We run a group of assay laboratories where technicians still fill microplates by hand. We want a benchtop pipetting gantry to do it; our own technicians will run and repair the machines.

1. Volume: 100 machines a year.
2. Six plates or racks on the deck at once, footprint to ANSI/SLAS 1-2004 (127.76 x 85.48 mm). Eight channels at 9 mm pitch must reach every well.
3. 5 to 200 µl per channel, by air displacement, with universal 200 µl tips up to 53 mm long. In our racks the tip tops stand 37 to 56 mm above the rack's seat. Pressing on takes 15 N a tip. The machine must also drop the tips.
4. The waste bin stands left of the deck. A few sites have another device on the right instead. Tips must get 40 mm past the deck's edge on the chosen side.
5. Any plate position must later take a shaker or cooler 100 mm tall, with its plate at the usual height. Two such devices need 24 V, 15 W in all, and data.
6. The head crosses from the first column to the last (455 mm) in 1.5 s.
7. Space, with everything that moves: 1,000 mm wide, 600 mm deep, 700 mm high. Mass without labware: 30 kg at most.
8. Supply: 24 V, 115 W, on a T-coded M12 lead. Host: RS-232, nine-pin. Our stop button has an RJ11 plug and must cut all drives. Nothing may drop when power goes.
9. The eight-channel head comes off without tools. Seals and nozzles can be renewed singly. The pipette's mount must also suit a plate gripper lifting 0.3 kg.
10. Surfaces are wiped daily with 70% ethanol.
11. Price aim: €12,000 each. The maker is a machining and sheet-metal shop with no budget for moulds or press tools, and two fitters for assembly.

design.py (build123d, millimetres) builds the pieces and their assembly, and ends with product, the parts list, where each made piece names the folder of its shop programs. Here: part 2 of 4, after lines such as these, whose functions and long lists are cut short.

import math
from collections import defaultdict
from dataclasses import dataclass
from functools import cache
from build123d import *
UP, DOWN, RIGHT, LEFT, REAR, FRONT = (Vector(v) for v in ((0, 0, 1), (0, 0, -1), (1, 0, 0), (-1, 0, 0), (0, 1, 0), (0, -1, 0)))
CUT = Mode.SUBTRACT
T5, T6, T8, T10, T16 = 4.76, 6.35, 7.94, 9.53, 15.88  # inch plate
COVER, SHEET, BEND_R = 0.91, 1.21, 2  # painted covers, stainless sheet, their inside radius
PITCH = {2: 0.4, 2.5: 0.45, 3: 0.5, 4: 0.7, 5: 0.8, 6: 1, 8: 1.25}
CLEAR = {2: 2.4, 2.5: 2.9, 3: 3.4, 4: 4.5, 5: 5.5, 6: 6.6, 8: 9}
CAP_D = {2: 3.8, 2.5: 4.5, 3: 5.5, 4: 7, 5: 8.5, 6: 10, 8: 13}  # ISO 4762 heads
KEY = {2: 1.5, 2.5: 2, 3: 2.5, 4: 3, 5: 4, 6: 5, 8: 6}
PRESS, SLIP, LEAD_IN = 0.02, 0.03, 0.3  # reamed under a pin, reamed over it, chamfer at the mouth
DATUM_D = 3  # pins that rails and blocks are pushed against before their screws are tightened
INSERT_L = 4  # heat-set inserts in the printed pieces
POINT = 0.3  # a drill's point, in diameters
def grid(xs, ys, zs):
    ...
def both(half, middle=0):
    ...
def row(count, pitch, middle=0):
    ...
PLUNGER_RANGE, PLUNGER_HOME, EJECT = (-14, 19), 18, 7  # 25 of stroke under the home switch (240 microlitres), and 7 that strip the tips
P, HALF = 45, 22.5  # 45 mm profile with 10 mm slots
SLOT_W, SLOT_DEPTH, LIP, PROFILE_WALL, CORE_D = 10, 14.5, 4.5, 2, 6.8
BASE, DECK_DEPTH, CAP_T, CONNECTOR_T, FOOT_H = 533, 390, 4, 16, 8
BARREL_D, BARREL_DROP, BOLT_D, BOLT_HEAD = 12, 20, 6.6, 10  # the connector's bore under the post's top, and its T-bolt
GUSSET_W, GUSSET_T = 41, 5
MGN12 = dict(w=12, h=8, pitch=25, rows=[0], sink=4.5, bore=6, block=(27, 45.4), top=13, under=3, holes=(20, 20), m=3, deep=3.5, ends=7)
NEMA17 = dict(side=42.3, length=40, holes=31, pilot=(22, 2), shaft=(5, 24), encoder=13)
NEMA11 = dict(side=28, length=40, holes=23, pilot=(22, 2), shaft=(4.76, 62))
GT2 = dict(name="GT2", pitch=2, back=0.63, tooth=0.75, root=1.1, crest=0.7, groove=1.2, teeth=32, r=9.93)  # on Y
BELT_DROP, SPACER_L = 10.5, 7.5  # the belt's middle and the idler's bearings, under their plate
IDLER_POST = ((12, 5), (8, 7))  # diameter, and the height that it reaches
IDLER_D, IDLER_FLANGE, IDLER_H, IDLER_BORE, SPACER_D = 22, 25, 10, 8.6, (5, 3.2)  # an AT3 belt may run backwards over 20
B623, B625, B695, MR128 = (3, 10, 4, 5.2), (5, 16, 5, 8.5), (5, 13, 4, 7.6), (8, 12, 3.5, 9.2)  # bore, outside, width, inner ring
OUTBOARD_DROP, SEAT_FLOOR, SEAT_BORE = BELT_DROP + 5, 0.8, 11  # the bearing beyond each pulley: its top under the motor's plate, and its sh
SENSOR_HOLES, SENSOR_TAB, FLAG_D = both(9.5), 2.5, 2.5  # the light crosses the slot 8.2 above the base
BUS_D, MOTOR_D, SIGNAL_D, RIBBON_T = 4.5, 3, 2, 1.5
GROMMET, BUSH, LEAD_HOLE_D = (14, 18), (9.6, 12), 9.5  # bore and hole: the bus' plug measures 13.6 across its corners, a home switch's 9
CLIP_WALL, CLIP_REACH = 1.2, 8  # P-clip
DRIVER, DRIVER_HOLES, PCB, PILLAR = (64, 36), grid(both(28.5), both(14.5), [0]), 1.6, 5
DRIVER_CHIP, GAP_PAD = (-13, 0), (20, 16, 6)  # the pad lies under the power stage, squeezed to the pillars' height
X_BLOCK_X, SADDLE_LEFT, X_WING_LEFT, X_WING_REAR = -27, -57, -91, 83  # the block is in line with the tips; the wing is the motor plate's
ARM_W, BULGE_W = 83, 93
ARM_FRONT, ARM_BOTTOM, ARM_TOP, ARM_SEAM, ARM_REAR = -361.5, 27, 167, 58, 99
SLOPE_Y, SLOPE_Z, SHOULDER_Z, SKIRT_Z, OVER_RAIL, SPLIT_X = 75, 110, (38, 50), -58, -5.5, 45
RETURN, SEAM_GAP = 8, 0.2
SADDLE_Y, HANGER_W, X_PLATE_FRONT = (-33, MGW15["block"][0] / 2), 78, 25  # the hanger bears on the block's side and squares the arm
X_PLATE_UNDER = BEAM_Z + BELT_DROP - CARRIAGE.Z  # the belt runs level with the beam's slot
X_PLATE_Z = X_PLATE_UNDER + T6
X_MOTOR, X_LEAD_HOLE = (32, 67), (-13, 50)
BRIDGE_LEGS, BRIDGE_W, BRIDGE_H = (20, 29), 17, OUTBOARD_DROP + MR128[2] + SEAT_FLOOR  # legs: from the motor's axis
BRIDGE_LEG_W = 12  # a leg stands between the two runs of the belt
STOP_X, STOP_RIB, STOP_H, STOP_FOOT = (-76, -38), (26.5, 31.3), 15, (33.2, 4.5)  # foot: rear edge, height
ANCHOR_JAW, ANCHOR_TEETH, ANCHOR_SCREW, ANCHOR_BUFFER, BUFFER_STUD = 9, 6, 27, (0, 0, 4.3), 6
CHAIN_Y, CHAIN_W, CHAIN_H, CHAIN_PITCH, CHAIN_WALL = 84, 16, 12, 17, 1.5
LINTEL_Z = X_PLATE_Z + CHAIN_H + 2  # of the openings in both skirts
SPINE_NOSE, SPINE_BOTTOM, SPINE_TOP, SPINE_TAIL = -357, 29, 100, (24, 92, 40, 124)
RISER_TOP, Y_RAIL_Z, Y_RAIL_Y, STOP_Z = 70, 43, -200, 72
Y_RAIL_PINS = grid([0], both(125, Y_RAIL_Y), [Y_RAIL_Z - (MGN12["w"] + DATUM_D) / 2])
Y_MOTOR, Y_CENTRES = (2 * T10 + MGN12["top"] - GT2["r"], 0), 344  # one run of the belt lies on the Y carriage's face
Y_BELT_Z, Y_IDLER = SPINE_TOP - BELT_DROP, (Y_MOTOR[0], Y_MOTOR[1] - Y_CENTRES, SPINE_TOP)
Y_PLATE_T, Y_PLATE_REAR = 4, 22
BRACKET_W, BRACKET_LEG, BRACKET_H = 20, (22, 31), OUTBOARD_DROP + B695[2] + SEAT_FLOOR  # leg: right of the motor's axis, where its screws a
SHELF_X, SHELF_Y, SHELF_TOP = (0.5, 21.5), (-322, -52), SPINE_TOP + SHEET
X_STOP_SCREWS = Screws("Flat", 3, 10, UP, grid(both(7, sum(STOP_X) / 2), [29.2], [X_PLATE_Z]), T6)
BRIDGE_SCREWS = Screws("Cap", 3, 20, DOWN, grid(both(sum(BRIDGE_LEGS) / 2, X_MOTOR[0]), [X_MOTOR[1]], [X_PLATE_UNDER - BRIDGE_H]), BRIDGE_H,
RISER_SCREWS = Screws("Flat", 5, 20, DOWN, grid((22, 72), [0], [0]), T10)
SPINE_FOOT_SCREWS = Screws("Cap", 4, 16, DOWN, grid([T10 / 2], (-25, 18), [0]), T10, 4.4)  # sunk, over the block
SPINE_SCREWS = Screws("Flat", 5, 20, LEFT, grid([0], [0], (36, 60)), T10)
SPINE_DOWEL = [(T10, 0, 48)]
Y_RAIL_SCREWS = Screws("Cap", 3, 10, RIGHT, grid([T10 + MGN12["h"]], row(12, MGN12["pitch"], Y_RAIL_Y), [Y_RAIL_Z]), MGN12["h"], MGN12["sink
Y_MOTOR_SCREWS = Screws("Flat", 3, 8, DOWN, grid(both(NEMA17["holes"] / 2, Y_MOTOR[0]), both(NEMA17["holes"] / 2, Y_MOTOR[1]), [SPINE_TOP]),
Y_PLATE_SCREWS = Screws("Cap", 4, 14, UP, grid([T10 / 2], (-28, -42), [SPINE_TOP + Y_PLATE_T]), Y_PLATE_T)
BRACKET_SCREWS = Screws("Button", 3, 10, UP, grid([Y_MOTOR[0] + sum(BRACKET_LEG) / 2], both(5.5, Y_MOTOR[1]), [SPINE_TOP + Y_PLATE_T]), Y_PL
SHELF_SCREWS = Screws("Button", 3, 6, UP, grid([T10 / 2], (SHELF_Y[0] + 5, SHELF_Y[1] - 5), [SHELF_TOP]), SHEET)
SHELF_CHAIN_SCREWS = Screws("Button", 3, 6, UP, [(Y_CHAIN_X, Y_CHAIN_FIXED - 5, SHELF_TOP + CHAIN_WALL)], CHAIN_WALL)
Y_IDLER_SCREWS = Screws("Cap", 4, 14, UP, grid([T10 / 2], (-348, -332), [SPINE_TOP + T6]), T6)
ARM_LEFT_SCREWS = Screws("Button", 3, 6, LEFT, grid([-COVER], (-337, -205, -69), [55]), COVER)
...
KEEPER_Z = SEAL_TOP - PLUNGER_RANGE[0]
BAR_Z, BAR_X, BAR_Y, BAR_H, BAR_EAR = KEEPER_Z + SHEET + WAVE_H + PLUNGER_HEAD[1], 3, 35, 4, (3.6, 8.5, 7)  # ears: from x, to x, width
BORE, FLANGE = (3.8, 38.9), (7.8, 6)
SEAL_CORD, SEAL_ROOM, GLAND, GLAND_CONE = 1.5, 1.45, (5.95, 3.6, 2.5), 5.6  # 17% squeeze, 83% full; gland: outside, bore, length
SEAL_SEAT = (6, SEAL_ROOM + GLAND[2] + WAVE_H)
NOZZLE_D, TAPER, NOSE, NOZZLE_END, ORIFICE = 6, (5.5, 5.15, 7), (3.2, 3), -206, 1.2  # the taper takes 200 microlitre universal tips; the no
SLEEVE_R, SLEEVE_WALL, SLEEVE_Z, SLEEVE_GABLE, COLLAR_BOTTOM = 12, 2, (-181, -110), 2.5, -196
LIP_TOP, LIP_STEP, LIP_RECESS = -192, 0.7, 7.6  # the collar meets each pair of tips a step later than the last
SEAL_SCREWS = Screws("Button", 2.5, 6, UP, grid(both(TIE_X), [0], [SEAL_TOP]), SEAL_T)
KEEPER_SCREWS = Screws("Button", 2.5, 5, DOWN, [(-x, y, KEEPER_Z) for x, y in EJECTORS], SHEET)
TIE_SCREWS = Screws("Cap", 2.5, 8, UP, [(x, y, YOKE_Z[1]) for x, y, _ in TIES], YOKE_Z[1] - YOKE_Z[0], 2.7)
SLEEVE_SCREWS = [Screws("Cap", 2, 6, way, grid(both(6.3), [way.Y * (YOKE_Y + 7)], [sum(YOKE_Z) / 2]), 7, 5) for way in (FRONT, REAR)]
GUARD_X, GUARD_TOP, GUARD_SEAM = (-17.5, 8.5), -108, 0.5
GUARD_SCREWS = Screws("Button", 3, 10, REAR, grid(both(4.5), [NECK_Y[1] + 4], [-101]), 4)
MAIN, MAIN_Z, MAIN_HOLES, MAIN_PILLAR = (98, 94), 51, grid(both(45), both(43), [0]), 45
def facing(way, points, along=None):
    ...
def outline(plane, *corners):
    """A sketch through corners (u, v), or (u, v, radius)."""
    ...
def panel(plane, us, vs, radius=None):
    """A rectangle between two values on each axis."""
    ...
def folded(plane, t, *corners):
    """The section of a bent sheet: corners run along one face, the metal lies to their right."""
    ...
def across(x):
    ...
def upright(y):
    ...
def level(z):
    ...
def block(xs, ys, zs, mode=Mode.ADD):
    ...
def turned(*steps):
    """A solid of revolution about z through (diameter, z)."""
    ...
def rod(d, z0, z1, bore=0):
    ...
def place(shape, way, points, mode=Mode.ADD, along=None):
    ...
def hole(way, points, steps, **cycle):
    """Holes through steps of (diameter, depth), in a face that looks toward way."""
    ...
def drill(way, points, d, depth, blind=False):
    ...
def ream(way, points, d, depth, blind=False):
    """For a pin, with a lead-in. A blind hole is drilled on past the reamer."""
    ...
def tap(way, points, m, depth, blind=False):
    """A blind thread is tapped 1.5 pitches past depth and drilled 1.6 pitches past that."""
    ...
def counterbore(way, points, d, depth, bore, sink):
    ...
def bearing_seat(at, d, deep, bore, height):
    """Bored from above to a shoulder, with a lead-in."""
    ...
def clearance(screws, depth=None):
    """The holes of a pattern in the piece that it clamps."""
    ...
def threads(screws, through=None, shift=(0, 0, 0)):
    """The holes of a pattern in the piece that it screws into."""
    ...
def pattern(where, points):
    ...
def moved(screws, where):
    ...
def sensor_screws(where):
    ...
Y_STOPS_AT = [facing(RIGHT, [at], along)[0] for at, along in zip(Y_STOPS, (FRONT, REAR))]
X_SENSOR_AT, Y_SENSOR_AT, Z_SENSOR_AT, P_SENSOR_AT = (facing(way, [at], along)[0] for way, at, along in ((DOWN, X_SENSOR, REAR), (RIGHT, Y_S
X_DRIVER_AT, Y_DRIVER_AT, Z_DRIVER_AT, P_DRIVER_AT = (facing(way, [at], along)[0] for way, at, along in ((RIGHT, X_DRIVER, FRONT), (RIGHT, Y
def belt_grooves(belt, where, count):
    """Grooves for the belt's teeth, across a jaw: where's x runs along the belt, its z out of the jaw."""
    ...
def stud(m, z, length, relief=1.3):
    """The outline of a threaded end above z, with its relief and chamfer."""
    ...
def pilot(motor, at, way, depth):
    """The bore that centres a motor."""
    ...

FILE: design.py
def make_idler_guard():
    """Keeps fingers out of the idlers under the wing. The belt and the left anchor pass in front of its short leg."""
    with BuildPart() as part:
        extrude(folded(level(SKIRT_Z), SHEET, (-7, X_WING_REAR), (X_WING_LEFT, X_WING_REAR), (X_WING_LEFT, 42)), X_PLATE_Z + 2 - SKIRT_Z, dir=UP)
        clearance(IDLER_GUARD_SCREWS)
    return part.part


def make_x_bearing_bridge():
    """Carries the X motor's shaft beyond its pulley, and takes three quarters of the belt's pull. The shaft centres it before its screws are tightened."""
    (x, y), (inner, outer), top = X_MOTOR, BRIDGE_LEGS, X_PLATE_UNDER - OUTBOARD_DROP
    with BuildPart() as part:
        extrude(panel(level(X_PLATE_UNDER), both(outer, x), both(BRIDGE_W / 2, y), 2), BRIDGE_H, dir=DOWN)
        block(both(inner, x), both(BRIDGE_W, y), (top, X_PLATE_UNDER), CUT)
        for side in zip(both(BRIDGE_LEG_W / 2, y), both(BRIDGE_W, y)):
            block(both(outer, x), side, (top, X_PLATE_UNDER), CUT)
        bearing_seat((x, y, top), MR128[1] - PRESS / 2, MR128[2], SEAT_BORE, BRIDGE_H - OUTBOARD_DROP)
        clearance(BRIDGE_SCREWS)
    return part.part


def make_x_stop():
    """Runs between the tray and the belt; its ends meet the buffers on the belt anchors."""
    rear, foot = STOP_FOOT
    with BuildPart() as part:
        block(STOP_X, (X_PLATE_FRONT, rear), (X_PLATE_UNDER - foot, X_PLATE_UNDER))
        block(STOP_X, STOP_RIB, (X_PLATE_UNDER - STOP_H, X_PLATE_UNDER))
        threads(X_STOP_SCREWS)
    return part.part


def make_riser():
    with BuildPart() as part:
        extrude(panel(upright(-T16 / 2), (T10, ARM_W), (T10, RISER_TOP)), T16, dir=REAR)
        extrude(panel(upright(-T16 / 2), (32, 66), (30, 60), 8), T16, dir=REAR, mode=CUT)  # window for the leads
        for screws in (RISER_SCREWS, SPINE_SCREWS, ARM_RIGHT_SCREWS):
            threads(screws)
        ream(LEFT, SPINE_DOWEL, 4 + SLIP, 8, blind=True)
    return part.part


def make_spine():
    """Carries the Y rail, its stops, the belt's motor and idler, the chain's shelf and the arm cover. It is the heat sink of the X and Y drivers."""
    tail_front, tail_rear, tail_bottom, tail_top = SPINE_TAIL
    foot = SADDLE_Y[0] + 2.5
    with BuildPart() as part:
        extrude(outline(Plane.YZ, (SPINE_NOSE, SPINE_BOTTOM, 3), (foot, SPINE_BOTTOM, 4), (foot, T10), (SADDLE_Y[1] - 0.5, T10), (SADDLE_Y[1] - 0.5, tail_bottom, 4), (tail_rear, tail_bottom, 3), (tail_rear, tail_top, 3),
                        (tail_front, tail_top, 3), (tail_front, SPINE_TOP, 1.6), (SPINE_NOSE, SPINE_TOP, 3)), T10, dir=RIGHT)
        for y in row(3, 72, -212):  # lightening
            extrude(panel(Plane.YZ, both(30, y), (63, 88), 8), T10, dir=RIGHT, mode=CUT)
        for screws in (SPINE_SCREWS, *[moved(Y_STOP_SCREWS, where) for where in Y_STOPS_AT]):
            clearance(screws)
        for screws in (Y_RAIL_SCREWS, ARM_LEFT_SCREWS, SKIRT_LEFT_SCREWS, sensor_screws(Y_SENSOR_AT)):
            threads(screws, through=T10)
        tap(RIGHT, pattern(X_DRIVER_AT, DRIVER_HOLES) + pattern(Y_DRIVER_AT, DRIVER_HOLES), 2.5, T10)
        ream(RIGHT, SPINE_DOWEL, 4 - PRESS, T10)
        ream(LEFT, Y_RAIL_PINS, DATUM_D - PRESS, T10)
        for screws in (SPINE_FOOT_SCREWS, Y_PLATE_SCREWS, Y_IDLER_SCREWS, SHELF_SCREWS):
            threads(screws)
    return part.part


def make_y_stop():
    """Stands on the spine and holds a buffer along the travel. Stopping the Y carriage from full speed squeezes that by 1.6, with 185 N."""
    length, width, height = Y_STOP
    with BuildPart() as part:
        extrude(panel(Plane.XY, (0, length), both(width / 2), 1), height, dir=UP)
        threads(Y_STOP_SCREWS)
        tap(LEFT, [(0, 0, Y_BUFFER_H)], 4, BUFFER_STUD, blind=True)
    return part.part


def make_chain_shelf():
    """The Y chain lies on it over its whole travel."""
    with BuildPart() as part:
        extrude(panel(level(SPINE_TOP), SHELF_X, SHELF_Y, 2), SHEET, dir=UP)
        clearance(SHELF_SCREWS)
        drill(UP, SHELF_CHAIN_SCREWS.below(CHAIN_WALL), 4.2, SHEET)  # for a clinch nut
    return part.part


def make_y_motor_plate():
    right = Y_MOTOR[0] + BRACKET_LEG[1]
    with BuildPart() as part:
        extrude(outline(level(SPINE_TOP), (0, -48), (12, -48, 2), (12, -Y_PLATE_REAR, 7), (right, -Y_PLATE_REAR, 3), (right, Y_PLATE_REAR, 3), (0, Y_PLATE_REAR)), Y_PLATE_T, dir=UP)
        pilot(NEMA17, (*Y_MOTOR, SPINE_TOP + Y_PLATE_T), UP, Y_PLATE_T)
        for screws in (Y_MOTOR_SCREWS, Y_PLATE_SCREWS, BRACKET_SCREWS):
            clearance(screws)
    return part.part


def make_y_bearing_bracket():
    """Carries the Y motor's shaft beyond its pulley. It goes on after the closed belt, and the shaft centres it before its screws are tightened."""
    (x, y), (inner, outer), top = Y_MOTOR, BRACKET_LEG, SPINE_TOP - OUTBOARD_DROP
    with BuildPart() as part:
        extrude(panel(level(SPINE_TOP), (x - BRACKET_W / 2, x + outer), both(BRACKET_W / 2, y), 2), BRACKET_H, dir=DOWN)
        block((x - BRACKET_W, x + inner), both(BRACKET_W, y), (top, SPINE_TOP), CUT)
        bearing_seat((x, y, top), B695[1] - PRESS / 2, B695[2], SEAT_BORE, BRACKET_H - OUTBOARD_DROP)
        threads(BRACKET_SCREWS)
    return part.part


def make_y_idler_plate():
    with BuildPart() as part:
        extrude(outline(level(SPINE_TOP), (0, SPINE_NOSE), (29, SPINE_NOSE, 5), (29, -337, 5), (12, -324, 3), (0, -324)), T6, dir=UP)
        with BuildSketch(level(SPINE_TOP)):  # slots that tension the belt
            with Locations(*[p[:2] for p in Y_IDLER_SCREWS.at]):
                SlotCenterToCenter(4, CLEAR[4], rotation=90)
        extrude(amount=T6, mode=CUT)
        tap(DOWN, [Y_IDLER], 3, T6)
    return part.part


def make_idler():
    """For the X belt's back. It hangs by its shoulder on two 623 bearings, in an N7 seat; z = 0 is the belt's middle."""
    top, seat = IDLER_H / 2, 2 * B623[2] - IDLER_H / 2
    with BuildPart() as part:
        add(turned((B623[1] + 0.6, -top), (IDLER_FLANGE, -top), (IDLER_FLANGE, 1 - top), (IDLER_D, 1 - top), (IDLER_D, top - 1), (IDLER_FLANGE, top - 1), (IDLER_FLANGE, top),
                   (IDLER_BORE, top), (IDLER_BORE, seat), (B623[1] - PRESS / 2, seat), (B623[1] - PRESS / 2, 0.3 - top)))
    return part.part


def make_idler_post():
    """Its wide foot takes the belt's pull off the screw; only its nose touches the bearing's inner ring."""
    (foot, foot_h), (neck, neck_h) = IDLER_POST
    nose, bore = SPACER_D
    with BuildPart() as part:
        add(turned((bore, 0), (foot, 0), (foot, foot_h), (neck, foot_h), (neck, neck_h), (nose, neck_h), (nose, SPACER_L), (bore, SPACER_L)))
    return part.part


def make_spacer():
    with BuildPart() as part:
        add(rod(SPACER_D[0], 0, SPACER_L, bore=SPACER_D[1]))
    return part.part


def side_of_arm(plane, front, notch, top=None):
    """The outline of the arm cover's side; above top it is left to the other piece's return."""
    rear, bottom = ARM_REAR + COVER, ARM_BOTTOM + SEAM_GAP
    slope = (rear - SLOPE_Y) / (ARM_TOP - SLOPE_Z)
    return outline(plane, (front, bottom), (notch, bottom), (notch, ARM_SEAM), (rear, ARM_SEAM), (rear, SLOPE_Z, BEND_R + COVER), (SLOPE_Y + slope * (ARM_TOP - top), top), (front, top))


ROOF_FRONT, ROOF_REAR, ROOF_Z = ARM_FRONT + RETURN, SLOPE_Y - 3.5, ARM_TOP - COVER


def make_arm_cover():
    """Roof, left side and back. It is welded to the nose, and the seams are dressed: a channel this deep can't be bent in one"""
    rear = folded(Plane.YZ, COVER, (ROOF_REAR - 5, ARM_TOP), (SLOPE_Y, ARM_TOP), (ARM_REAR + COVER, SLOPE_Z), (ARM_REAR + COVER, ARM_SEAM))
    with BuildPart() as part:
        extrude(folded(upright(ROOF_FRONT), COVER, (ARM_W, ARM_TOP - RETURN), (ARM_W, ROOF_Z), (0, ROOF_Z), (0, ARM_TOP - RETURN)), ROOF_REAR - ROOF_FRONT, dir=REAR)
        extrude(side_of_arm(across(0), ROOF_FRONT, SADDLE_Y[0] + BEND_R - SEAM_GAP, ROOF_Z - BEND_R - 1), COVER, dir=LEFT)
        extrude(Pos(BEND_R, 0, 0) * rear, ARM_W - 2 * BEND_R, dir=RIGHT)
        extrude(Pos(SEAM_GAP, 0, 0) * rear & panel(across(SEAM_GAP), (SLOPE_Y, 110), (0, ARM_TOP - 6)), ARM_W - 2 * SEAM_GAP, dir=RIGHT)
        block((BEND_R, ARM_W - BEND_R), (ROOF_FRONT - 2, ROOF_FRONT), (ROOF_Z, ARM_TOP))
        extrude(outline(level(ROOF_Z), (0, ROOF_FRONT - 1.2), (0, ARM_FRONT, BEND_R), (ARM_W, ARM_FRONT, BEND_R), (ARM_W, ROOF_FRONT - 1.2)), COVER, dir=UP)
        clearance(ARM_LEFT_SCREWS)
        drill(LEFT, [(-COVER, *ACCESS_PORT)], ACCESS_D, COVER)
    return part.part


def make_arm_nose():
    """Front and right side of the arm cover."""
    bottom = ARM_BOTTOM + SEAM_GAP
    with BuildPart() as part:
        extrude(folded(level(bottom), COVER, (0, ROOF_FRONT), (0, ARM_FRONT), (ARM_W, ARM_FRONT), (ARM_W, ROOF_FRONT)), ARM_TOP - bottom, dir=UP)
        extrude(side_of_arm(across(ARM_W), ROOF_FRONT, SADDLE_Y[0] - COVER - SEAM_GAP, ARM_TOP - RETURN), COVER, dir=RIGHT)
        clearance(ARM_RIGHT_SCREWS)
    return part.part


SKIRT_TOP, SKIRT_FRONT = ARM_SEAM - SEAM_GAP, SADDLE_Y[0]


def make_left_skirt():
    """The left half of the carriage's cover: it reaches over the saddle, the hanger and the motor plate's wing, and down behind the belt."""
    edge, front, rear = SPLIT_X - SEAM_GAP, SKIRT_FRONT + BEND_R, ARM_REAR - BEND_R
    over, behind, jamb = T10 + 2, SADDLE_Y[1] + T8 + 1, X_WING_REAR + 7
    with BuildPart() as part:
        extrude(outline(Plane.YZ, (front, over), (behind, over, 1), (behind, LINTEL_Z, 1), (jamb, LINTEL_Z, 1), (jamb, SKIRT_Z, 1), (rear, SKIRT_Z), (rear, SKIRT_TOP), (front, SKIRT_TOP)), COVER, dir=LEFT)
        extrude(folded(level(over), COVER, (0, front + 5), (0, SKIRT_FRONT), (edge, SKIRT_FRONT)), ARM_BOTTOM - over, dir=UP)
        extrude(panel(upright(SKIRT_FRONT), (BEND_R, edge), (OVER_RAIL, over)), COVER, dir=FRONT)
        extrude(folded(level(SKIRT_Z), COVER, (edge, ARM_REAR), (0, ARM_REAR), (0, rear - 5)), SKIRT_TOP - SKIRT_Z, dir=UP)
        clearance(SKIRT_LEFT_SCREWS)
        clearance(SKIRT_REAR_SCREWS[0])
    return part.part


def make_right_skirt():
    """The right half, with the shoulder that makes room for the cable and the opening for its chain."""
    edge, front, rear, x = SPLIT_X + SEAM_GAP, SKIRT_FRONT + BEND_R, ARM_REAR - BEND_R, BULGE_W - BEND_R
    low, high = SHOULDER_Z
    stop, arm, jamb = low - 3, ARM_W + COVER, CHAIN_Y + CHAIN_W / 2 + 1
    shoulder = [(x, stop), (x, high - (high - low) * (x - arm) / (BULGE_W - ARM_W))]
    with BuildPart() as part:
        extrude(outline(across(BULGE_W), (front, OVER_RAIL), (X_PLATE_FRONT, OVER_RAIL, 1), (X_PLATE_FRONT, LINTEL_Z, 1), (jamb, LINTEL_Z, 1), (jamb, SKIRT_Z, 1), (rear, SKIRT_Z), (rear, low - 1.5), (front, low - 1.5)), COVER, dir=RIGHT)
        extrude(folded(upright(SKIRT_FRONT + SEAM_GAP), COVER, (arm, SKIRT_TOP), (arm, high), (BULGE_W + COVER, low), (BULGE_W + COVER, low - 1.8)), ARM_REAR - SKIRT_FRONT - 2 * SEAM_GAP, dir=REAR)
        extrude(folded(level(OVER_RAIL), COVER, (x - 5, SKIRT_FRONT), (BULGE_W, SKIRT_FRONT), (BULGE_W, front + 5)), stop - OVER_RAIL, dir=UP)
        extrude(folded(level(SKIRT_Z), COVER, (BULGE_W, rear - 1), (BULGE_W, ARM_REAR), (x - 5, ARM_REAR)), stop - SKIRT_Z, dir=UP)
        extrude(outline(upright(SKIRT_FRONT), (edge, OVER_RAIL), (x, OVER_RAIL), *shoulder, (arm + SEAM_GAP, high), (arm + SEAM_GAP, ARM_BOTTOM), (edge, ARM_BOTTOM)), COVER, dir=FRONT)
        extrude(outline(upright(ARM_REAR), (edge, SKIRT_Z), (x, SKIRT_Z), *shoulder, (arm, high), (arm, SKIRT_TOP), (edge, SKIRT_TOP)), COVER, dir=REAR)
        clearance(SKIRT_RIGHT_SCREWS)
        clearance(SKIRT_REAR_SCREWS[1])
    return part.part


# ================================================================ Y carriage and Z unit
Y_JAW_AT = facing(RIGHT, [(Y_LAND, (LUG[0] + LUG[1]) / 2, Y_BELT_Z)], REAR)[0]

def make_y_carriage():
    with BuildPart() as part:
        extrude(outline(across(Y_FACE), (Y_CAR_FRONT, Y_CAR_Z[0], 2), (BACK_Y, Y_CAR_Z[0]), (BACK_Y, LUG[2], 2), (LUG[0], LUG[2], 2), (LUG[0], Y_CAR_Z[1], 3.5),
                        (Y_NOTCH[0], Y_CAR_Z[1], 2), (*Y_NOTCH, 3.5), (Y_CAR_FRONT, Y_NOTCH[1], 2)), T10, dir=RIGHT)
        belt_grooves(GT2, Y_JAW_AT * Pos(1, 0, 0), 9)  # the lug is the belt clamp's jaw
        clearance(Y_BLOCK_SCREWS)
        threads(Y_KEEPER_SCREWS, through=T10)
        ream(RIGHT, [(Y_LAND, Y_FLAG_Y, STOP_Z)], FLAG_D - PRESS, T10)
        ream(RIGHT, Y_BLOCK_PINS, DATUM_D - PRESS, T10)
        threads(BACK_SCREWS)
        ream(REAR, BACK_DOWELS, 4 - PRESS, 6, blind=True)
    return part.part


def make_z_back_plate():
    """Carries the Z axis and the moving end of the Y chain. It is the heat sink of the Z driver."""
    (left, right), (low, high) = BACK_X, BACK_Z
    with BuildPart() as part:
        extrude(outline(upright(BACK_Y), (left, low), (right, low), (right, high, 2), (left, high, 2), (left, CHAIN_ARM_Z[1], 3.5), (CHAIN_ARM_X, CHAIN_ARM_Z[1], 1), (CHAIN_ARM_X, CHAIN_ARM_Z[0], 2), (left, CHAIN_ARM_Z[0], 7),
                        (left, WING_Z[1], 7), (WING_X, WING_Z[1], 2), (WING_X, WING_Z[0], 2), (left, WING_Z[0], 3.5),
                        (left, COVER_LUG[1], 1.7), (-Z_COVER_X, COVER_LUG[1]), (-Z_COVER_X, COVER_LUG[0]), (left, COVER_LUG[0], 1.7)), T8, dir=REAR)
        block((WING_X, left), (BACK_REAR - BEND_R, BACK_REAR), (low, 0), CUT)  # the lug keeps clear of the cover's bend
        for screws in (BACK_SCREWS, HOUSING_SCREWS, Z_PLATE_SCREWS):
            clearance(screws)
        for screws in (Z_RAIL_SCREWS, Z_REAR_SCREWS, CLIP_SCREW):
            threads(screws, through=T8)
        tap(REAR, pattern(Z_DRIVER_AT, DRIVER_HOLES), 2.5, T8)
        drill(REAR, [Z_LEAD_HOLE], BUSH[1], T8)  # for the home switch's lead
        ream(REAR, [Vector(p) + REAR * T8 for p in BACK_DOWELS], 4 + SLIP, T8)
        ream(REAR, Z_RAIL_PINS, DATUM_D - PRESS, T8)
        for screws in (Z_FOOT_SCREWS, Z_COVER_SCREWS, Z_LEFT_SCREWS, UNIT_CHAIN_SCREWS):
            threads(screws)
    return part.part


def make_z_foot():
    with BuildPart() as part:
        extrude(panel(level(BACK_Z[0]), both(Z_COVER_X - SEAM_GAP), (Z_COVER_FRONT + SEAM_GAP, BACK_REAR - SEAM_GAP), 2.5), T5, dir=DOWN)
        clearance(Z_FOOT_SCREWS)
    return part.part


def make_bearing_housing():
    """Two 625 bearings take the lead screw's thrust, both ways: their inner rings are locked between its shoulder and a nut."""
    height = HOUSING_TOP - HOUSING_Z
    with BuildPart() as part:
        extrude(panel(level(HOUSING_Z), both(HOUSING_X), (HOUSING_FRONT, BACK_Y), 1), height, dir=UP)
        bearing_seat((0, 0, HOUSING_TOP), B625[1], HOUSING_TOP - BEARING_Z, HOUSING_BORE, height)
        for screws in (RETAINER_SCREWS, HOUSING_SCREWS, sensor_screws(Z_SENSOR_AT)):
            threads(screws)
    return part.part


def make_bearing_retainer():
    with BuildPart() as part:
        extrude(panel(level(BEARING_TOP), both(HOUSING_X + 0.5), both(-HOUSING_FRONT), 3), RETAINER_T, dir=UP)
        drill(UP, [(0, 0, BEARING_TOP + RETAINER_T)], HOUSING_BORE, RETAINER_T)
        clearance(RETAINER_SCREWS, RETAINER_T)
    return part.part


def make_thrust_collar():
    with BuildPart() as part:
        add(rod(COLLAR_D[0], 0, COLLAR_L, bore=COLLAR_D[1]))
    return part.part


def make_z_motor_plate():
    with BuildPart() as part:
        extrude(outline(level(Z_PLATE_Z), (-21.5, -21.5, 3), (21.5, -21.5, 3), (21.5, BACK_Y), (-21.5, BACK_Y)), T6, dir=UP)
        pilot(NEMA17, (0, 0, Z_PLATE_Z + T6), UP, T6)
        clearance(Z_MOTOR_SCREWS)
        threads(Z_PLATE_SCREWS)
    return part.part


def make_z_slide():
    """Holds the nut; its tongue comes out through the slot in the Z cover."""
    (tip, front, rear), (step_x, step_z, _) = TONGUE, MOUNT_STEP
    with BuildPart() as part:
        extrude(outline(level(SLIDE_Z[0]), (-SLIDE_X, SLIDE_FRONT), (SLIDE_X, SLIDE_FRONT), (SLIDE_X, SLIDE_REAR), (-SLIDE_X, SLIDE_REAR), (-SLIDE_X, rear), (tip, rear), (tip, front), (-SLIDE_X, front)), SLIDE_Z[1] - SLIDE_Z[0], dir=UP)
        block((MGN12["block"][0] / 2, SLIDE_X), (SLIDE_REAR, SLIDE_REAR + SLIDE_LIP), SLIDE_Z)  # bears on the block's side
        extrude(outline(upright(rear), (tip, step_z), (step_x, step_z, 2), (step_x, SLIDE_Z[1]), (tip, SLIDE_Z[1])), ADAPTER_SEAM[1], dir=FRONT, mode=CUT)  # the step's outline shows behind as well
        counterbore(UP, [(0, 0, SLIDE_Z[1])], NUT_BODY[0] + 0.2, SLIDE_Z[1] - SLIDE_Z[0], NUT_FLANGE[0] + 0.5, NUT_SINK)
        threads(NUT_SCREWS)
        ream(UP, [(0, Z_FLAG_Y, SLIDE_Z[1])], FLAG_D - PRESS, 5, blind=True)
        clearance(SLIDE_SCREWS)
        for screws in MOUNT_SCREWS:
            threads(screws, through=rear - front)
        ream(FRONT, MOUNT_DOWEL, 4 - PRESS, rear - front)
        clearance(ADAPTER_REAR_SCREWS, rear - front)
    return part.part


def make_z_cover():
    with BuildPart() as part:
        extrude(folded(level(Z_COVER_Z[0]), COVER, (-Z_COVER_X, TONGUE[1] - 1), (-Z_COVER_X, Z_COVER_FRONT), (Z_COVER_X, Z_COVER_FRONT), (Z_COVER_X, BACK_REAR + COVER)), Z_COVER_Z[1] - Z_COVER_Z[0], dir=UP)
        clearance(Z_COVER_SCREWS)
    return part.part


def make_z_rear_cover():
    with BuildPart() as part:
        extrude(folded(level(Z_COVER_Z[0]), COVER, (Z_COVER_X - SEAM_GAP, BACK_REAR), (-Z_COVER_X, BACK_REAR), (-Z_COVER_X, TONGUE[2] + 1)), Z_COVER_Z[1] - Z_COVER_Z[0], dir=UP)
        clearance(Z_REAR_SCREWS)
        clearance(Z_LEFT_SCREWS)
    return part.part


def make_mounting_block():
    step_x, step_z, step = MOUNT_STEP
    rib_x, rib_z, rib = MOUNT_RIB
    web = TONGUE[1] - ADAPTER_REAR
    with BuildPart() as part:
        block(MOUNT_X, (MOUNT_FRONT, TONGUE[1]), SLIDE_Z)
        block((rib_x, MOUNT_X[1]), (MOUNT_FRONT - rib, MOUNT_FRONT), (SLIDE_Z[0], rib_z))
        extrude(outline(upright(MOUNT_FRONT), (MOUNT_X[0], step_z), (step_x, step_z, 2), (step_x, SLIDE_Z[1]), (MOUNT_X[0], SLIDE_Z[1])), step, dir=REAR, mode=CUT)
        for screws in MOUNT_SCREWS:
            clearance(screws)
        threads(ADAPTER_SCREWS, through=web)
        ream(FRONT, ADAPTER_DOWELS, 3 - PRESS, web)
        drill(FRONT, ADAPTER_REAR_SCREWS.below(ADAPTER_REAR_SCREWS.grip), CLEAR[3], web)
        ream(REAR, MOUNT_DOWEL, 4 + SLIP, 6, blind=True)
    return part.part


def make_head_adapter():
    """Its tongue is located by two dowels and clamped by four screws, three of them from behind."""
    step_x, step_z, _ = MOUNT_STEP
    (seam_x, seam), (notch_x, notch_zs, notch_w, notch) = ADAPTER_SEAM, ADAPTER_NOTCHES
    face = ADAPTER_REAR - ADAPTER_TONGUE
    with BuildPart() as part:
        extrude(outline(upright(ADAPTER_REAR), (ADAPTER_X, ADAPTER_Z[0]), (MOUNT_X[0] - 2, ADAPTER_Z[0]), (MOUNT_X[0] - 2, step_z, 1.7), (step_x - SEAM_GAP, step_z, 2.5), (step_x - SEAM_GAP, ADAPTER_Z[1]), (ADAPTER_X, ADAPTER_Z[1])), ADAPTER_TONGUE + seam, dir=FRONT)
        block((seam_x, step_x), (face - seam, face), ADAPTER_Z, CUT)
        block((ADAPTER_X, ADAPTER_X + ADAPTER_T), (ADAPTER_FRONT, face), ADAPTER_Z)
        for z in notch_zs:
            extrude(panel(upright(ADAPTER_FRONT), (notch_x, seam_x), both(notch_w / 2, z), 0.9), notch, dir=REAR, mode=CUT)
        clearance(ADAPTER_SCREWS)
        threads(ADAPTER_REAR_SCREWS)
        ream(REAR, ADAPTER_DOWELS, 3 + SLIP, 5.5, blind=True)
        clearance(HEAD_SCREWS)
        ream(LEFT, [HEAD_DOWEL], 4 + SLIP, ADAPTER_T, blind=True)
        tap(FRONT, [(ADAPTER_X + ADAPTER_T / 2, ADAPTER_FRONT, HEAD_DOWEL[2])], 3, HEAD_DOWEL[1] - ADAPTER_FRONT)
    return part.part


# ================================================================ pipette
def make_pipette_body():
    wall = BODY_X - CAVITY_X
    with BuildPart() as part:
        block(both(BODY_X), BODY_Y, (BODY_BOTTOM, BODY_TOP))
        extrude(panel(upright(BODY_Y[0]), both(CAVITY_X), CAVITY_Z, CORNER_R), CAVITY_REAR - BODY_Y[0], dir=REAR, mode=CUT)
        drill(UP, [(0, 0, BODY_TOP)], 12, BODY_TOP - CAVITY_Z[1])
        ream(UP, P_PLATE_DOWELS, 3 - PRESS, 5, blind=True)
        drill(DOWN, [(0, ROD_Y, BODY_BOTTOM)], CLEAR[ROD_D], CAVITY_Z[0] - BODY_BOTTOM)
        ream(DOWN, [ON_ROD + p for p in NECK_DOWELS], 3 - PRESS, 6, blind=True)
        for screws in (P_PLATE_SCREWS, *FRONT_SCREWS, REAR_SCREWS, LATCH_SCREWS, CASE_SCREWS):
            threads(screws)
        for screws in (sensor_screws(P_SENSOR_AT), P_RAIL_SCREWS):
            threads(screws, through=BODY_Y[1] - CAVITY_REAR)
        ream(REAR, P_RAIL_PINS, DATUM_D - PRESS, BODY_Y[1] - CAVITY_REAR)
        threads(HEAD_SCREWS, through=wall, shift=HEAD)
        ream(RIGHT, [Vector(HEAD_DOWEL) - HEAD], 4 - PRESS, wall)
        for at in pattern(P_DRIVER_AT, DRIVER_HOLES):  # the front pair opens into the cavity
            blind = at.Y > CAVITY_REAR
            tap(LEFT, [at], 2.5, wall if blind else wall + 0.5, blind=blind)
        drill(LEFT, [P_LEAD_HOLE], LEAD_HOLE_D, wall + 2)  # for the home switch's lead
    return part.part


def make_plunger_motor_plate():
    """Screwed to the motor's tapped face first, and then dowelled to the body."""
    with BuildPart() as part:
        block(both(BODY_X), BODY_Y, (BODY_TOP, 0))
        pilot(NEMA11, (0, 0, 0), UP, T8)
        clearance(P_MOTOR_SCREWS)
        clearance(P_PLATE_SCREWS)
        ream(DOWN, P_PLATE_DOWELS, 3 + SLIP, 5.5, blind=True)
    return part.part


def make_front_plate():
    """A raised strip runs down its middle and spreads into a foot."""
    (width, low, high), (strip, foot), half = WINDOW, FRONT_STRIP, BODY_X + 0.3
    with BuildPart() as part:
        extrude(panel(upright(BODY_Y[0]), both(half), (BODY_BOTTOM, FRONT_TOP), 1), STRIP_T, dir=FRONT)
        for side in (1, -1):
            extrude(outline(upright(BODY_Y[0] - FRONT_T), (side * strip / 2, FRONT_TOP), (side * strip / 2, foot, 1.7), (side * half, foot), (side * half, FRONT_TOP)), STRIP_T, dir=FRONT, mode=CUT)
        extrude(panel(upright(BODY_Y[0]), both(width / 2), (low, high), 2), STRIP_T, dir=FRONT, mode=CUT)
        for screws in FRONT_SCREWS:
            clearance(screws)
    return part.part


def make_rear_plate():
    width, foot = REAR_STRIP
    side = [(BODY_X, BODY_BOTTOM, 1), (BODY_X, foot, 1), (width / 2, foot, 1), (width / 2, FRONT_TOP, 1)]
    with BuildPart() as part:
        extrude(outline(upright(BODY_Y[1]), *side, *[(-c[0], *c[1:]) for c in side[::-1]]), FRONT_T, dir=REAR)
        clearance(REAR_SCREWS)
    return part.part


def make_nut_carrier():
    """Its leg is screwed to the ball guide's block, which takes the moment between screw and push rod and keeps the nut from turning."""
    (low, high), (front, rear) = CARRIER_Z, CARRIER_Y
    flag = [(CARRIER_X, front), (CARRIER_X, rear), (1, rear, 1.7), (1, P_BLOCK_Y + 2)]  # for the home switch
    with BuildPart() as part:
        block(both(CARRIER_X), CARRIER_Y, CARRIER_Z)
        block(both(CARRIER_X), (rear, P_BLOCK_Y), CARRIER_LEG)
        extrude(outline(level(CARRIER_LEG[1]), *flag, *[(-c[0], *c[1:]) for c in flag[::-1]]), P_SENSOR[2] - PLUNGER_HOME - CARRIER_LEG[1], dir=UP)
        tap(UP, [(0, 0, high)], 8, high - low)
        counterbore(DOWN, [(0, ROD_Y, low)], 2, high - low, ROD_D + 0.1, ROD_SOCKET)  # the rod bears on its floor
        tap(FRONT, [(0, front, ROD_SCREW_Z)], ROD_SCREW["m"], ROD_Y - front)
        clearance(CARRIER_SCREWS)
    return part.part


ROD_TOP = CARRIER_Z[0] + ROD_SOCKET
PUSH_ROD_L, ROD_GROOVE_Z = ROD_TOP - BAR_Z - BAR_H, both(ROD_GROOVE[1] / 2, ROD_TOP - ROD_SCREW_Z + ROD_DRAW)


def make_push_rod():
    """z = 0 is its top. The thumb screw's cone bears on the groove's upper flank and wedges it against the socket's floor, without play."""
    near, far = ROD_GROOVE_Z
    flank = (ROD_D - ROD_GROOVE[0]) / 2
    with BuildPart() as part:
        add(turned((0, 0), (ROD_D - 0.6, 0), (ROD_D, 0.3), (ROD_D, near - flank), (ROD_GROOVE[0], near), (ROD_GROOVE[0], far), (ROD_D, far + flank), (ROD_D, PUSH_ROD_L), *stud(3, PUSH_ROD_L, ROD_STUD, ROD_RELIEF)))
    return part.part


def bar_plan(z):
    """A strip along the channels, with an ear over each ejector bolt and one across from it."""
    _, reach, width = BAR_EAR
    side = [(BAR_X, -BAR_Y, 2)]
    for near, far in (both(width / 2, y) for y in both(EJECTORS[0][1])):
        side += [(BAR_X, near, 1.7), (reach, near, 2), (reach, far, 2), (BAR_X, far, 1.7)]
    side.append((BAR_X, BAR_Y, 2))
    return outline(level(z), *side, *[(-c[0], -c[1], *c[2:]) for c in side])


def make_plunger_bar():
    """Driven at its middle. The plungers' heads bear on its underside, and the keeper is screwed to the pads under its ears."""
    top, pads = BAR_Z + BAR_H, KEEPER_Z + SHEET
    with BuildPart() as part:
        extrude(bar_plan(pads), top - pads, dir=UP)
        block(both(BAR_EAR[0]), both(BAR_Y), (pads, BAR_Z), CUT)
        tap(UP, [(0, 0, top)], 3, BAR_H)
        threads(KEEPER_SCREWS, through=top - pads)
    return part.part


def make_plunger_keeper():
    """A wave spring on it holds each plunger's head up against the bar: no play along the stroke, but free to find its seal. Its ears push the ejector."""
    with BuildPart() as part:
        extrude(bar_plan(KEEPER_Z), SHEET, dir=UP)
        place(rod(PLUNGER_HEAD[0] + 1.2, 0, SHEET), UP, grid([0], CHANNELS, [KEEPER_Z]))
        drill(DOWN, grid([0], CHANNELS, [KEEPER_Z]), PLUNGER_D + 2 * PLUNGER_FLOAT, SHEET)
        drill(DOWN, KEEPER_SCREWS.at, 2.7, SHEET)
    return part.part


def make_plunger():
    head, thickness = PLUNGER_HEAD
    with BuildPart() as part:
        add(turned((0, 0), (PLUNGER_D - 0.6, 0), (PLUNGER_D, 0.8), (PLUNGER_D, PLUNGER_L - thickness), (head, PLUNGER_L - thickness), (head, PLUNGER_L), (0, PLUNGER_L)))
    return part.part


def make_seal_gland():
    """Guides the plunger at its seal. A wave spring presses its hollow cone on the O-ring, which so stays on the seat's floor both ways."""
    d, bore, length = GLAND
    with BuildPart() as part:
        add(turned((GLAND_CONE, 0), (d, 0), (d, length), (bore, length), (bore, POINT * (GLAND_CONE - bore))))
    return part.part


def make_cylinder():
    """Cylinder and nozzle in one; z = 0 is its top, with the seat for O-ring, gland and spring. In acetal for PEEK"""
    end, shank = NOZZLE_END - BLOCK_TOP, LIP_TOP + 0.5 - BLOCK_TOP
    (wide, narrow, taper), (seat, deep) = TAPER, SEAL_SEAT
    with BuildPart() as part:
        add(turned((seat + 2 * LEAD_IN, 0), (FLANGE[0], 0), (FLANGE[0], -FLANGE[1]), (NOZZLE_D, -FLANGE[1]), (NOZZLE_D, shank), (wide, shank), (wide, end + NOSE[1] + taper), (narrow, end + NOSE[1]), (NOSE[0], end), (ORIFICE, end),
                   (ORIFICE, -BORE[1] - POINT * (BORE[0] - ORIFICE)), (BORE[0], -BORE[1]), (BORE[0], -deep), (seat, -deep), (seat, -LEAD_IN)))
    return part.part


def stadium(z, radius):
    """The head's plan: round ends about the outer channels."""
    with BuildSketch(level(z)) as sketch:
        SlotCenterToCenter(CHANNELS[-1] - CHANNELS[0], 2 * radius, rotation=90)
    return sketch.sketch


def make_cylinder_block():
    height = BLOCK_TOP - BLOCK_BOTTOM
    with BuildPart() as part:
        extrude(stadium(BLOCK_BOTTOM, BLOCK_X), height)
        counterbore(UP, grid([0], CHANNELS, [BLOCK_TOP]), NOZZLE_D + 0.1, height, FLANGE[0] + 0.1, FLANGE[1])
        counterbore(UP, [(*e, BLOCK_TOP) for e in EJECTORS], EJECTOR_SHOULDER[0] + 0.2, height, SPRING_BORE, SPRING_SEAT)
        tap(UP, [(x, y, BLOCK_TOP) for x, y, _ in TIES + SEAL_SCREWS.at], 2.5, 4.5, blind=True)
        ream(UP, [(*p, BLOCK_TOP) for p in HEAD_PINS], DATUM_D - PRESS, HEAD_PIN_DEPTH, blind=True)
    return part.part


def make_seal_plate():
    """Holds down the cylinders and the glands' springs. It floats 0.1 on its screws and stands 0.3 off the plungers."""
    with BuildPart() as part:
        extrude(stadium(BLOCK_TOP, BLOCK_X), SEAL_T)
        drill(UP, grid([0], CHANNELS, [SEAL_TOP]), PLUNGER_D + 0.6, SEAL_T)
        for x, y, *_ in EJECTORS + KEEPER_SCREWS.at:  # notches for the ejector's bolts and the keeper's screws
            extrude(panel(level(BLOCK_TOP), both(6, x + math.copysign(6 - SPRING_BORE / 2, x)), both(SPRING_BORE / 2, y), 2.5), SEAL_T, dir=UP, mode=CUT)
        drill(UP, TIES + SEAL_SCREWS.at, 2.7, SEAL_T)
        drill(UP, [(*p, SEAL_TOP) for p in HEAD_PINS], DATUM_D + 0.3, SEAL_T)
    return part.part


def make_head_yoke():
    """Two bushes in its neck guide the push rod, and with it the plunger bar. Two dowels locate it on the cylinder block."""
    (front, rear), (low, high) = NECK_Y, YOKE_Z
    seat = (NECK_X, LATCH_THUMB[0] - ROD_Y, LATCH_THUMB[1] - LATCH_DRAW)
    with BuildPart() as part:
        extrude(outline(across(-NECK_X), (YOKE_Y, low), (YOKE_Y, high), (rear, high), (rear, BODY_BOTTOM), (front, BODY_BOTTOM), (front, high), (-YOKE_Y, high), (-YOKE_Y, low)), 2 * NECK_X, dir=RIGHT)
        ream(UP, [(0, 0, BODY_BOTTOM)], ROD_BUSH[0] - PRESS, BODY_BOTTOM - low)
        ream(UP, NECK_DOWELS, 3 + SLIP, 6.5, blind=True)
        ream(DOWN, [(*p, low) for p in HEAD_PINS], DATUM_D + SLIP, BLOCK_TOP - HEAD_PIN_DEPTH + HEAD_PIN_L + 0.5 - low, blind=True)
        clearance(TIE_SCREWS)
        for screws in (*SLEEVE_SCREWS, GUARD_SCREWS):
            threads(screws)
        hole(RIGHT, [seat], [(LATCH_SEAT, 0), (2, LATCH_SEAT / 2 - 1), (2, 3), (0, 3 + 2 * POINT)], d=2, depth=3, blind=True, cone=LATCH_SEAT)
    return part.part


def make_head_latch():
    """Its thumb screw's cone enters the yoke's seat and draws the head up against the body. With this and the rod's thumb screw slackened, the head comes off."""
    (low, high), m, face = LATCH_Z, LATCH_SCREW["m"], NECK_X + SEAM_GAP
    depth = LATCH_X - face
    with BuildPart() as part:
        extrude(outline(upright(LATCH_Y[0]), (BODY_X, high), (LATCH_X, high), (LATCH_X, low), (16, low), (16, -129), (13, -129), (13, -111), (face, -111), (face, BODY_BOTTOM - 2), (BODY_X, BODY_BOTTOM - 2)), LATCH_Y[1] - LATCH_Y[0], dir=REAR)
        clearance(LATCH_SCREWS)
        hole(RIGHT, [(LATCH_X, *LATCH_THUMB)], [(m + 1, 0), (m + 1, depth - 2 * m), (m, depth - 2 * m), (m, depth)], d=m - PITCH[m], depth=depth, blind=False, bore=(m + 1, depth - 2 * m), tap=(m, depth))
    return part.part


def sleeve_half(side):
    """The shell round the plungers, with a gabled top; side is 1 for its right half."""
    low, high = SLEEVE_Z
    with BuildPart() as part:
        extrude(stadium(low, SLEEVE_R), high - low)
        extrude(outline(upright(0), (0, high), (side * SLEEVE_R, high - SLEEVE_GABLE), (side * SLEEVE_R, high)), 2 * YOKE_Y, both=True, mode=CUT)
        extrude(stadium(low, SLEEVE_R - SLEEVE_WALL), YOKE_Z[0] - 0.1 - low, mode=CUT)
        block(both(NECK_X + 0.3), both(YOKE_Y), (YOKE_Z[0] - 1, YOKE_Z[1] + 0.3), CUT)
        block(both(NECK_X + 0.3), (NECK_Y[0] - 0.3, NECK_Y[1] + 0.3), (YOKE_Z[1], high), CUT)
        for screws in SLEEVE_SCREWS:
            clearance(screws)
        split(bisect_by=across(side * 0.05), keep=Keep.TOP if side > 0 else Keep.BOTTOM)
    return part.part


def make_sleeve():
    return sleeve_half(1)


def make_left_sleeve():
    return sleeve_half(-1)


def make_ejector_collar():
    with BuildPart() as part:
        extrude(stadium(COLLAR_BOTTOM, SLEEVE_R), SLEEVE_Z[0] - 0.3 - COLLAR_BOTTOM)
        fillet(part.edges().group_by(Axis.Z)[0], 7)
        extrude(stadium(SLEEVE_Z[0] - 0.3, BLOCK_X), BLOCK_BOTTOM - SLEEVE_Z[0] + 0.3)
        counterbore(UP, grid([0], CHANNELS, [BLOCK_BOTTOM]), TAPER[0] + 0.5, BLOCK_BOTTOM - COLLAR_BOTTOM, NOZZLE_D + 0.5, BLOCK_BOTTOM - LIP_TOP)  # the lip catches each tip's rim by 0.5
        for k, y in enumerate(CHANNELS[5:], 1):  # the middle pair is stripped first
            place(rod(LIP_RECESS, -k * LIP_STEP, 0), DOWN, grid([0], both(y), [COLLAR_BOTTOM]), CUT)
        drill(UP, [(*e, BLOCK_BOTTOM) for e in EJECTORS], 3, INSERT_L + 1)  # for M2 inserts
    return part.part


def make_ejector_spring():
    with BuildPart() as part:
        add(rod(SPRING["outer"], 0, SPRING_TOP - BLOCK_TOP + SPRING_SEAT, bore=SPRING["outer"] - 2 * SPRING["wire"]))
    return part.part


def make_head_guard():
    """Shields the head's back and left side from the labware."""
    (left, right), rear, neck = GUARD_X, CHANNELS[-1] + SLEEVE_R + 4.5, NECK_Y[1] + GUARD_SCREWS.grip
    with BuildPart() as part:
        extrude(outline(level(GUARD_TOP), (left, 5), (right, 5), (right, rear, 8), (left, rear, 15)), 83, dir=DOWN)
        fillet(part.edges().group_by(Axis.Z)[0].filter_by(lambda e: e.center().Y > 6 and e.center().X < 8), 3)
        extrude(stadium(SLEEVE_Z[1] + 0.3, SLEEVE_R + 0.5), 83, dir=DOWN, mode=CUT)
        block(GUARD_X, (5, neck), (GUARD_TOP, BODY_BOTTOM - 0.5))
        block((-NECK_X - 0.3, 9), (0, NECK_Y[1]), (SLEEVE_Z[1], BODY_BOTTOM), CUT)
        for x in row(3, 11.5, sum(GUARD_X) / 2):  # seams on the neck's back; the middle one runs on over the shoulder
            block(both(GUARD_SEAM / 2, x), (neck - GUARD_SEAM, neck), (GUARD_TOP, BODY_BOTTOM), CUT)
        block(both(GUARD_SEAM / 2, sum(GUARD_X) / 2), (neck, rear), (GUARD_TOP - GUARD_SEAM, GUARD_TOP), CUT)
        clearance(GUARD_SCREWS)
    return part.part

def make_driver_case():
    """Holds the plunger's driver, on the body's left side."""
    step_x, step_z = CASE_STEP
    top, wall = NEMA11["length"], CASE_WALL
    with BuildPart() as part:
        extrude(outline(upright(BODY_Y[0]), (CASE_X, CASE_Z[0], 1), (-BODY_X, CASE_Z[0]), (-BODY_X, 0.5), (-14.5, 0.5), (-14.5, top), (step_x, top), (step_x, CASE_Z[1]), (CASE_X, CASE_Z[1], 1)), BODY_Y[1] - BODY_Y[0], dir=REAR)
        extrude(outline(upright(BODY_Y[0]), (step_x - 1, CASE_Z[1]), (-31, CASE_Z[1]), (-31, step_z), (-20, step_z), (-20, top), (step_x - 1, top)), 0.8, dir=REAR, mode=CUT)  # the stepped seam
        block((-BODY_X, 0), (BODY_Y[0], BODY_Y[0] + wall), (0, step_z - 1), CUT)  # the slot beside the motor
        block((CASE_X + wall, 0), (BODY_Y[0] + wall, BODY_Y[1] - wall), (CASE_Z[0] + wall, CASE_Z[1] - wall), CUT)
        for where in CASE_SCREWS.at:
            place(rod(9, -CASE_SCREWS.grip, 0), LEFT, [where])
        clearance(CASE_SCREWS)
        drill(UP, CAP_SCREWS.below(CAP_H), 3.5, INSERT_L + 1)  # for M2.5 inserts
        drill(REAR, [CASE_HOLE], 8.3, wall)  # for the M8 socket
    return part.part


def make_motor_cap():
    base, front, rear = NEMA11["length"], BODY_Y[0] + 1, BODY_Y[1] - 2
    top, lean = base + CAP_H, 1.9
    with BuildPart() as part:
        extrude(panel(level(base), (CASE_STEP[0] + 0.5, 15), (front, rear), 2), CAP_H, dir=UP, taper=8)
        block(both(11), (-12, 19), (base, base + CAP_H - 2), CUT)
        extrude(outline(across(CAP_SEAM), (front, base), (front + 0.4, base), (front + lean, top - 0.4), (rear - lean, top - 0.4), (rear - 0.4, base), (rear, base), (rear, top), (front, top)), 0.3, both=True, mode=CUT)  # the seam
        clearance(CAP_SCREWS)
    return part.part


def bare_board(size, holes, d):
    with BuildPart() as part:
        extrude(panel(Plane.XY, both(size[0] / 2), both(size[1] / 2), 2), PCB, dir=UP)
        drill(DOWN, holes, d, PCB)
    return part.part


def make_axis_driver():
    return bare_board(DRIVER, DRIVER_HOLES, 2.7)


def make_interface_board():
    return bare_board(MAIN, MAIN_HOLES, 3.2)


# ================================================================ bought parts
def hexagon(af, z0, z1, mode=Mode.ADD):
    with BuildSketch(level(z0)) as sketch:
        RegularPolygon(af / 2, 6, major_radius=False, rotation=30)
    extrude(sketch.sketch, z1 - z0, dir=UP, mode=mode)


def screw(kind, m, length):
    tip = min(0.12 * m, 0.6)
    shank = [(0, -length), (m - 2 * tip, -length), (m, tip - length)]
    if kind == "Cap":
        head, top, key = [(m, 0), (CAP_D[m], 0), (CAP_D[m], 0.9 * m), (CAP_D[m] - 0.18 * m, m)], m, KEY[m]
    elif kind == "Button":
        head, top, key = [(m, 0), (1.9 * m, 0), (1.9 * m, 0.08 * m), (1.65 * m, 0.26 * m), (1.25 * m, 0.45 * m), (0.85 * m, 0.55 * m)], 0.55 * m, 0.64 * m
    else:
        head, top, key = [(m, -0.62 * m), (2.24 * m, 0)], 0, 0.64 * m
    with BuildPart() as part:
        add(turned(*shank, *head, (0, top)))
        hexagon(key, top - (0.55 if kind == "Cap" else 0.35) * m, top, CUT)
    return part.part


def dowel(d, length):
    return turned((0, 0), (0.8 * d, 0), (d, 0.1 * d), (d, length - 0.1 * d), (0.8 * d, length), (0, length))


def nut(m, af, height):
    with BuildPart() as part:
        hexagon(af, 0, height)
        add(rod(m, 0, height), mode=CUT)
    return part.part


def slot_nut(m):
    """z = 0 is the profile's face; x runs along the slot. Its leaf presses on the slot's floor, so that it stays where it is put."""
    with BuildPart() as part:
        block(both(5), both(9), (-LIP - 5, -LIP))
        block(both(5), both(SLOT_W / 2 - 0.1), (-LIP, -1))
        block((4.6, 5), both(3), (-SLOT_DEPTH, -LIP))
        add(rod(m, -10, 0), mode=CUT)
    return part.part


def connector_barrel():
    """Of the quick connector; z = 0 is the post's top, and its screw comes from the left."""
    with BuildPart() as part:
        place(rod(BARREL_D - 0.1, -7, HALF - LIP), LEFT, [DOWN * BARREL_DROP])
        place(rod(8, 0, HALF), LEFT, [DOWN * BARREL_DROP], CUT)
        add(rod(CORE_D, -2 * BARREL_DROP, 0), mode=CUT)
    return part.part


def connector_bolt():
    """Its seat lies 0.5 over the screw's cone, which so draws the head down on the beam's lips."""
    with BuildPart() as part:
        add(turned((0, -BARREL_DROP - 8), (BOLT_D - 1.2, -BARREL_DROP - 8), (BOLT_D, -BARREL_DROP - 7), (BOLT_D, LIP), (0, LIP)))
        block(both(BOLT_HEAD / 2), both(9), (LIP, LIP + 5))
        place(turned((0, 0.3), (8, 4.3), (0, 4.3)), LEFT, [DOWN * (BARREL_DROP - 0.5)], CUT)
    return part.part


def connector_screw():
    """z = 0 is the bolt's axis."""
    with BuildPart() as part:
        add(turned((0, 1.55), (1.5, 1.55), (8, 4.8), (8, 17.55), (0, 17.55)))
        hexagon(4, 13, 18, CUT)
    return part.part


def pillar(m, af, length, stud_l=0):
    """A hexagon spacer from z = 0 up: tapped at the top, and below either tapped or with a stud."""
    with BuildPart() as part:
        hexagon(af, 0, length)
        add(rod(m, length - min(length - 0.5, 9), length), mode=CUT)
        add(rod(m, -stud_l, 0) if stud_l else rod(m, 0, 9), mode=Mode.ADD if stud_l else CUT)
    return part.part


def thumb_screw(m, length, head, tip):
    """tip: the flat at the end of its 90 degree point."""
    with BuildPart() as part:
        add(turned((0, -length), (tip, -length), (m, (m - tip) / 2 - length), (m, 0), (head - 2, 0), (head - 2, 1), (head, 1), (head, 4.5), (head - 1, 5), (0, 5)))
        with PolarLocations(head / 2 + 0.2, 2 * head):
            Box(1, 0.7, 12, mode=CUT)
    return part.part


def buffer(d, length, stud_l):
    return turned((0, -stud_l), (4, -stud_l), (4, 0), (d, 0), (d, length), (0, length))


def barbs(bore, over, count, pitch):
    """Saw-tooth rings down a peg, which bite into its bore."""
    return [corner for k in range(count) for corner in ((bore - 0.3, -0.5 - k * pitch), (bore + over, -0.5 - k * pitch), (bore + over, -1.5 - k * pitch))] + [(bore - 0.6, -0.5 - count * pitch)]


def grommet(bore, hole_d, wall):
    return turned((bore, -1.5 - wall), (hole_d + 3, -1.5 - wall), (hole_d + 3, -wall), (hole_d, -wall), (hole_d, 0), (hole_d + 3, 0), (hole_d + 3, 1.5), (bore, 1.5))


def gap_pad():
    length, width, thickness = GAP_PAD
    with BuildPart() as part:
        block(both(length / 2), both(width / 2), (0, thickness))
    return part.part


def cable_clip():
    """A P-clip: its screw at the origin, its eye along y."""
    r = BUS_D / 2 + CLIP_WALL
    with BuildPart() as part:
        block((-4, CLIP_REACH), both(4), (0, 2 * CLIP_WALL))
        place(rod(2 * r, -4, 4), REAR, [(CLIP_REACH, 0, r + 0.05)])
        place(rod(BUS_D, -4, 4), REAR, [(CLIP_REACH, 0, r + 0.05)], CUT)
        drill(UP, [(0, 0, 2 * CLIP_WALL)], CLEAR[3], 2 * CLIP_WALL)
    return part.part


def end_cap():
    with BuildPart() as part:
        extrude(panel(Plane.XY, both(HALF), both(HALF), 3), CAP_T, dir=UP)
        fillet(part.edges().group_by(Axis.Z)[-1], 1.5)
        add(turned((0, 0), (CORE_D - 0.3, 0), *barbs(CORE_D, 0.25, 3, 2.5), (0, -8)))
    return part.part


def hole_plug():
    """A domed lid on a slit skirt whose barb catches behind the sheet."""
    d = ACCESS_D - 0.1
    with BuildPart() as part:
        add(turned((0, 1.2), (d - 2, 1.2), (d + 4, 0.5), (d + 4, 0), (d, 0), (d, -COVER), (d + 0.9, -COVER), (d - 0.6, -4), (d - 1.4, -4), (d - 1.4, 0), (0, 0)))
        with PolarLocations(d / 2, 12):
            Box(4, 1.5, 4, align=(Align.CENTER, Align.CENTER, Align.MAX), mode=CUT)
    return part.part


def gusset(leg, at):
    """A die-cast corner with ribbed cheeks: one leg along x, one along z."""
    t, cheek = GUSSET_T, 3
    with BuildPart() as part:
        extrude(outline(upright(-GUSSET_W / 2), (0, 0), (leg, 0), (leg, t + 1, 2), (t + 1, leg, 2), (0, leg)), GUSSET_W, dir=REAR)
        block((t, leg), both(GUSSET_W / 2 - cheek), (t, leg), CUT)
        for y in both(GUSSET_W / 2):
            for k in row(5, 0.14 * leg):
                with Locations(Pos(0, y, 0) * Rot(0, -45, 0) * Pos((abs(k) + 3 + 0.68 * leg) / 2, 0, k)):
                    Box(0.68 * leg - abs(k) - 3, 2, 0.085 * leg, mode=CUT)
        drill(UP, [(at, 0, t)], CLEAR[6], t)
        drill(RIGHT, [(t, 0, at)], CLEAR[6], t)
    return part.part


def guide_rail(size, length):
    """Along x, standing on z = 0."""
    w, h = size["w"] / 2, size["h"]
    side = [(w, 0), (w, h - 3.4), (w - 0.8, h - 2.4), (w, h - 1.4), (w, h - 0.4), (w - 0.4, h)]
    with BuildPart() as part:
        extrude(outline(across(-length / 2), *side, *[(-y, z) for y, z in side[::-1]]), length, dir=RIGHT)
        counterbore(UP, grid(row(round(length / size["pitch"]), size["pitch"]), size["rows"], [h]), size["m"] + 0.5, h, size["bore"], size["sink"])
    return part.part


def block_holes(size):
    return grid(both(size["holes"][0] / 2), both(size["holes"][1] / 2), [size["top"]])


def guide_block(size):
    width, length = size["block"]
    with BuildPart() as part:
        block(both(length / 2 - size["ends"]), both(width / 2), (size["under"], size["top"]))
        block(both(length / 2), both(width / 2 - 0.4), (size["under"], size["top"] - 0.5))  # ball returns and wipers
        block(both(length), both(size["w"] / 2 + 0.03), (0, size["h"] + 0.03), CUT)
        drill(UP, block_holes(size), size["m"], size["deep"] + 0.8)
    return part.part


def stator(size, bolt):
    """z = 0 is the mounting face; the shaft points down."""
    half, length, holes = size["side"] / 2, size["length"], grid(both(size["holes"] / 2), both(size["holes"] / 2), [0])
    with BuildPart() as part:
        for z0, z1, corner in ((0, 8, 0.06), (8, length - 9, 0.1 if "encoder" in size else 0.07), (length - 9, length, 0.06)):
            c = half - corner * size["side"]
            extrude(outline(level(z0), (half, -c), (half, c), (c, half), (-c, half), (-half, c), (-half, -c), (-c, -half), (c, -half)), z1 - z0, dir=UP)
        add(rod(size["pilot"][0], -size["pilot"][1], 0))
        if "encoder" in size:
            add(turned((0, length), (34, length), (34, length + size["encoder"] - 1.5), (31, length + size["encoder"]), (0, length + size["encoder"])))
        if "flange" in size:
            for x, y, _ in holes:
                extrude(panel(level(size["flange"]), both(9, x * 1.17), both(9, y * 1.17), 4), length, dir=UP, mode=CUT)
        drill(DOWN, holes, *bolt)
        add(rod(size["shaft"][0] + 0.06, -size["pilot"][1], length - 4), mode=CUT)
    return part.part
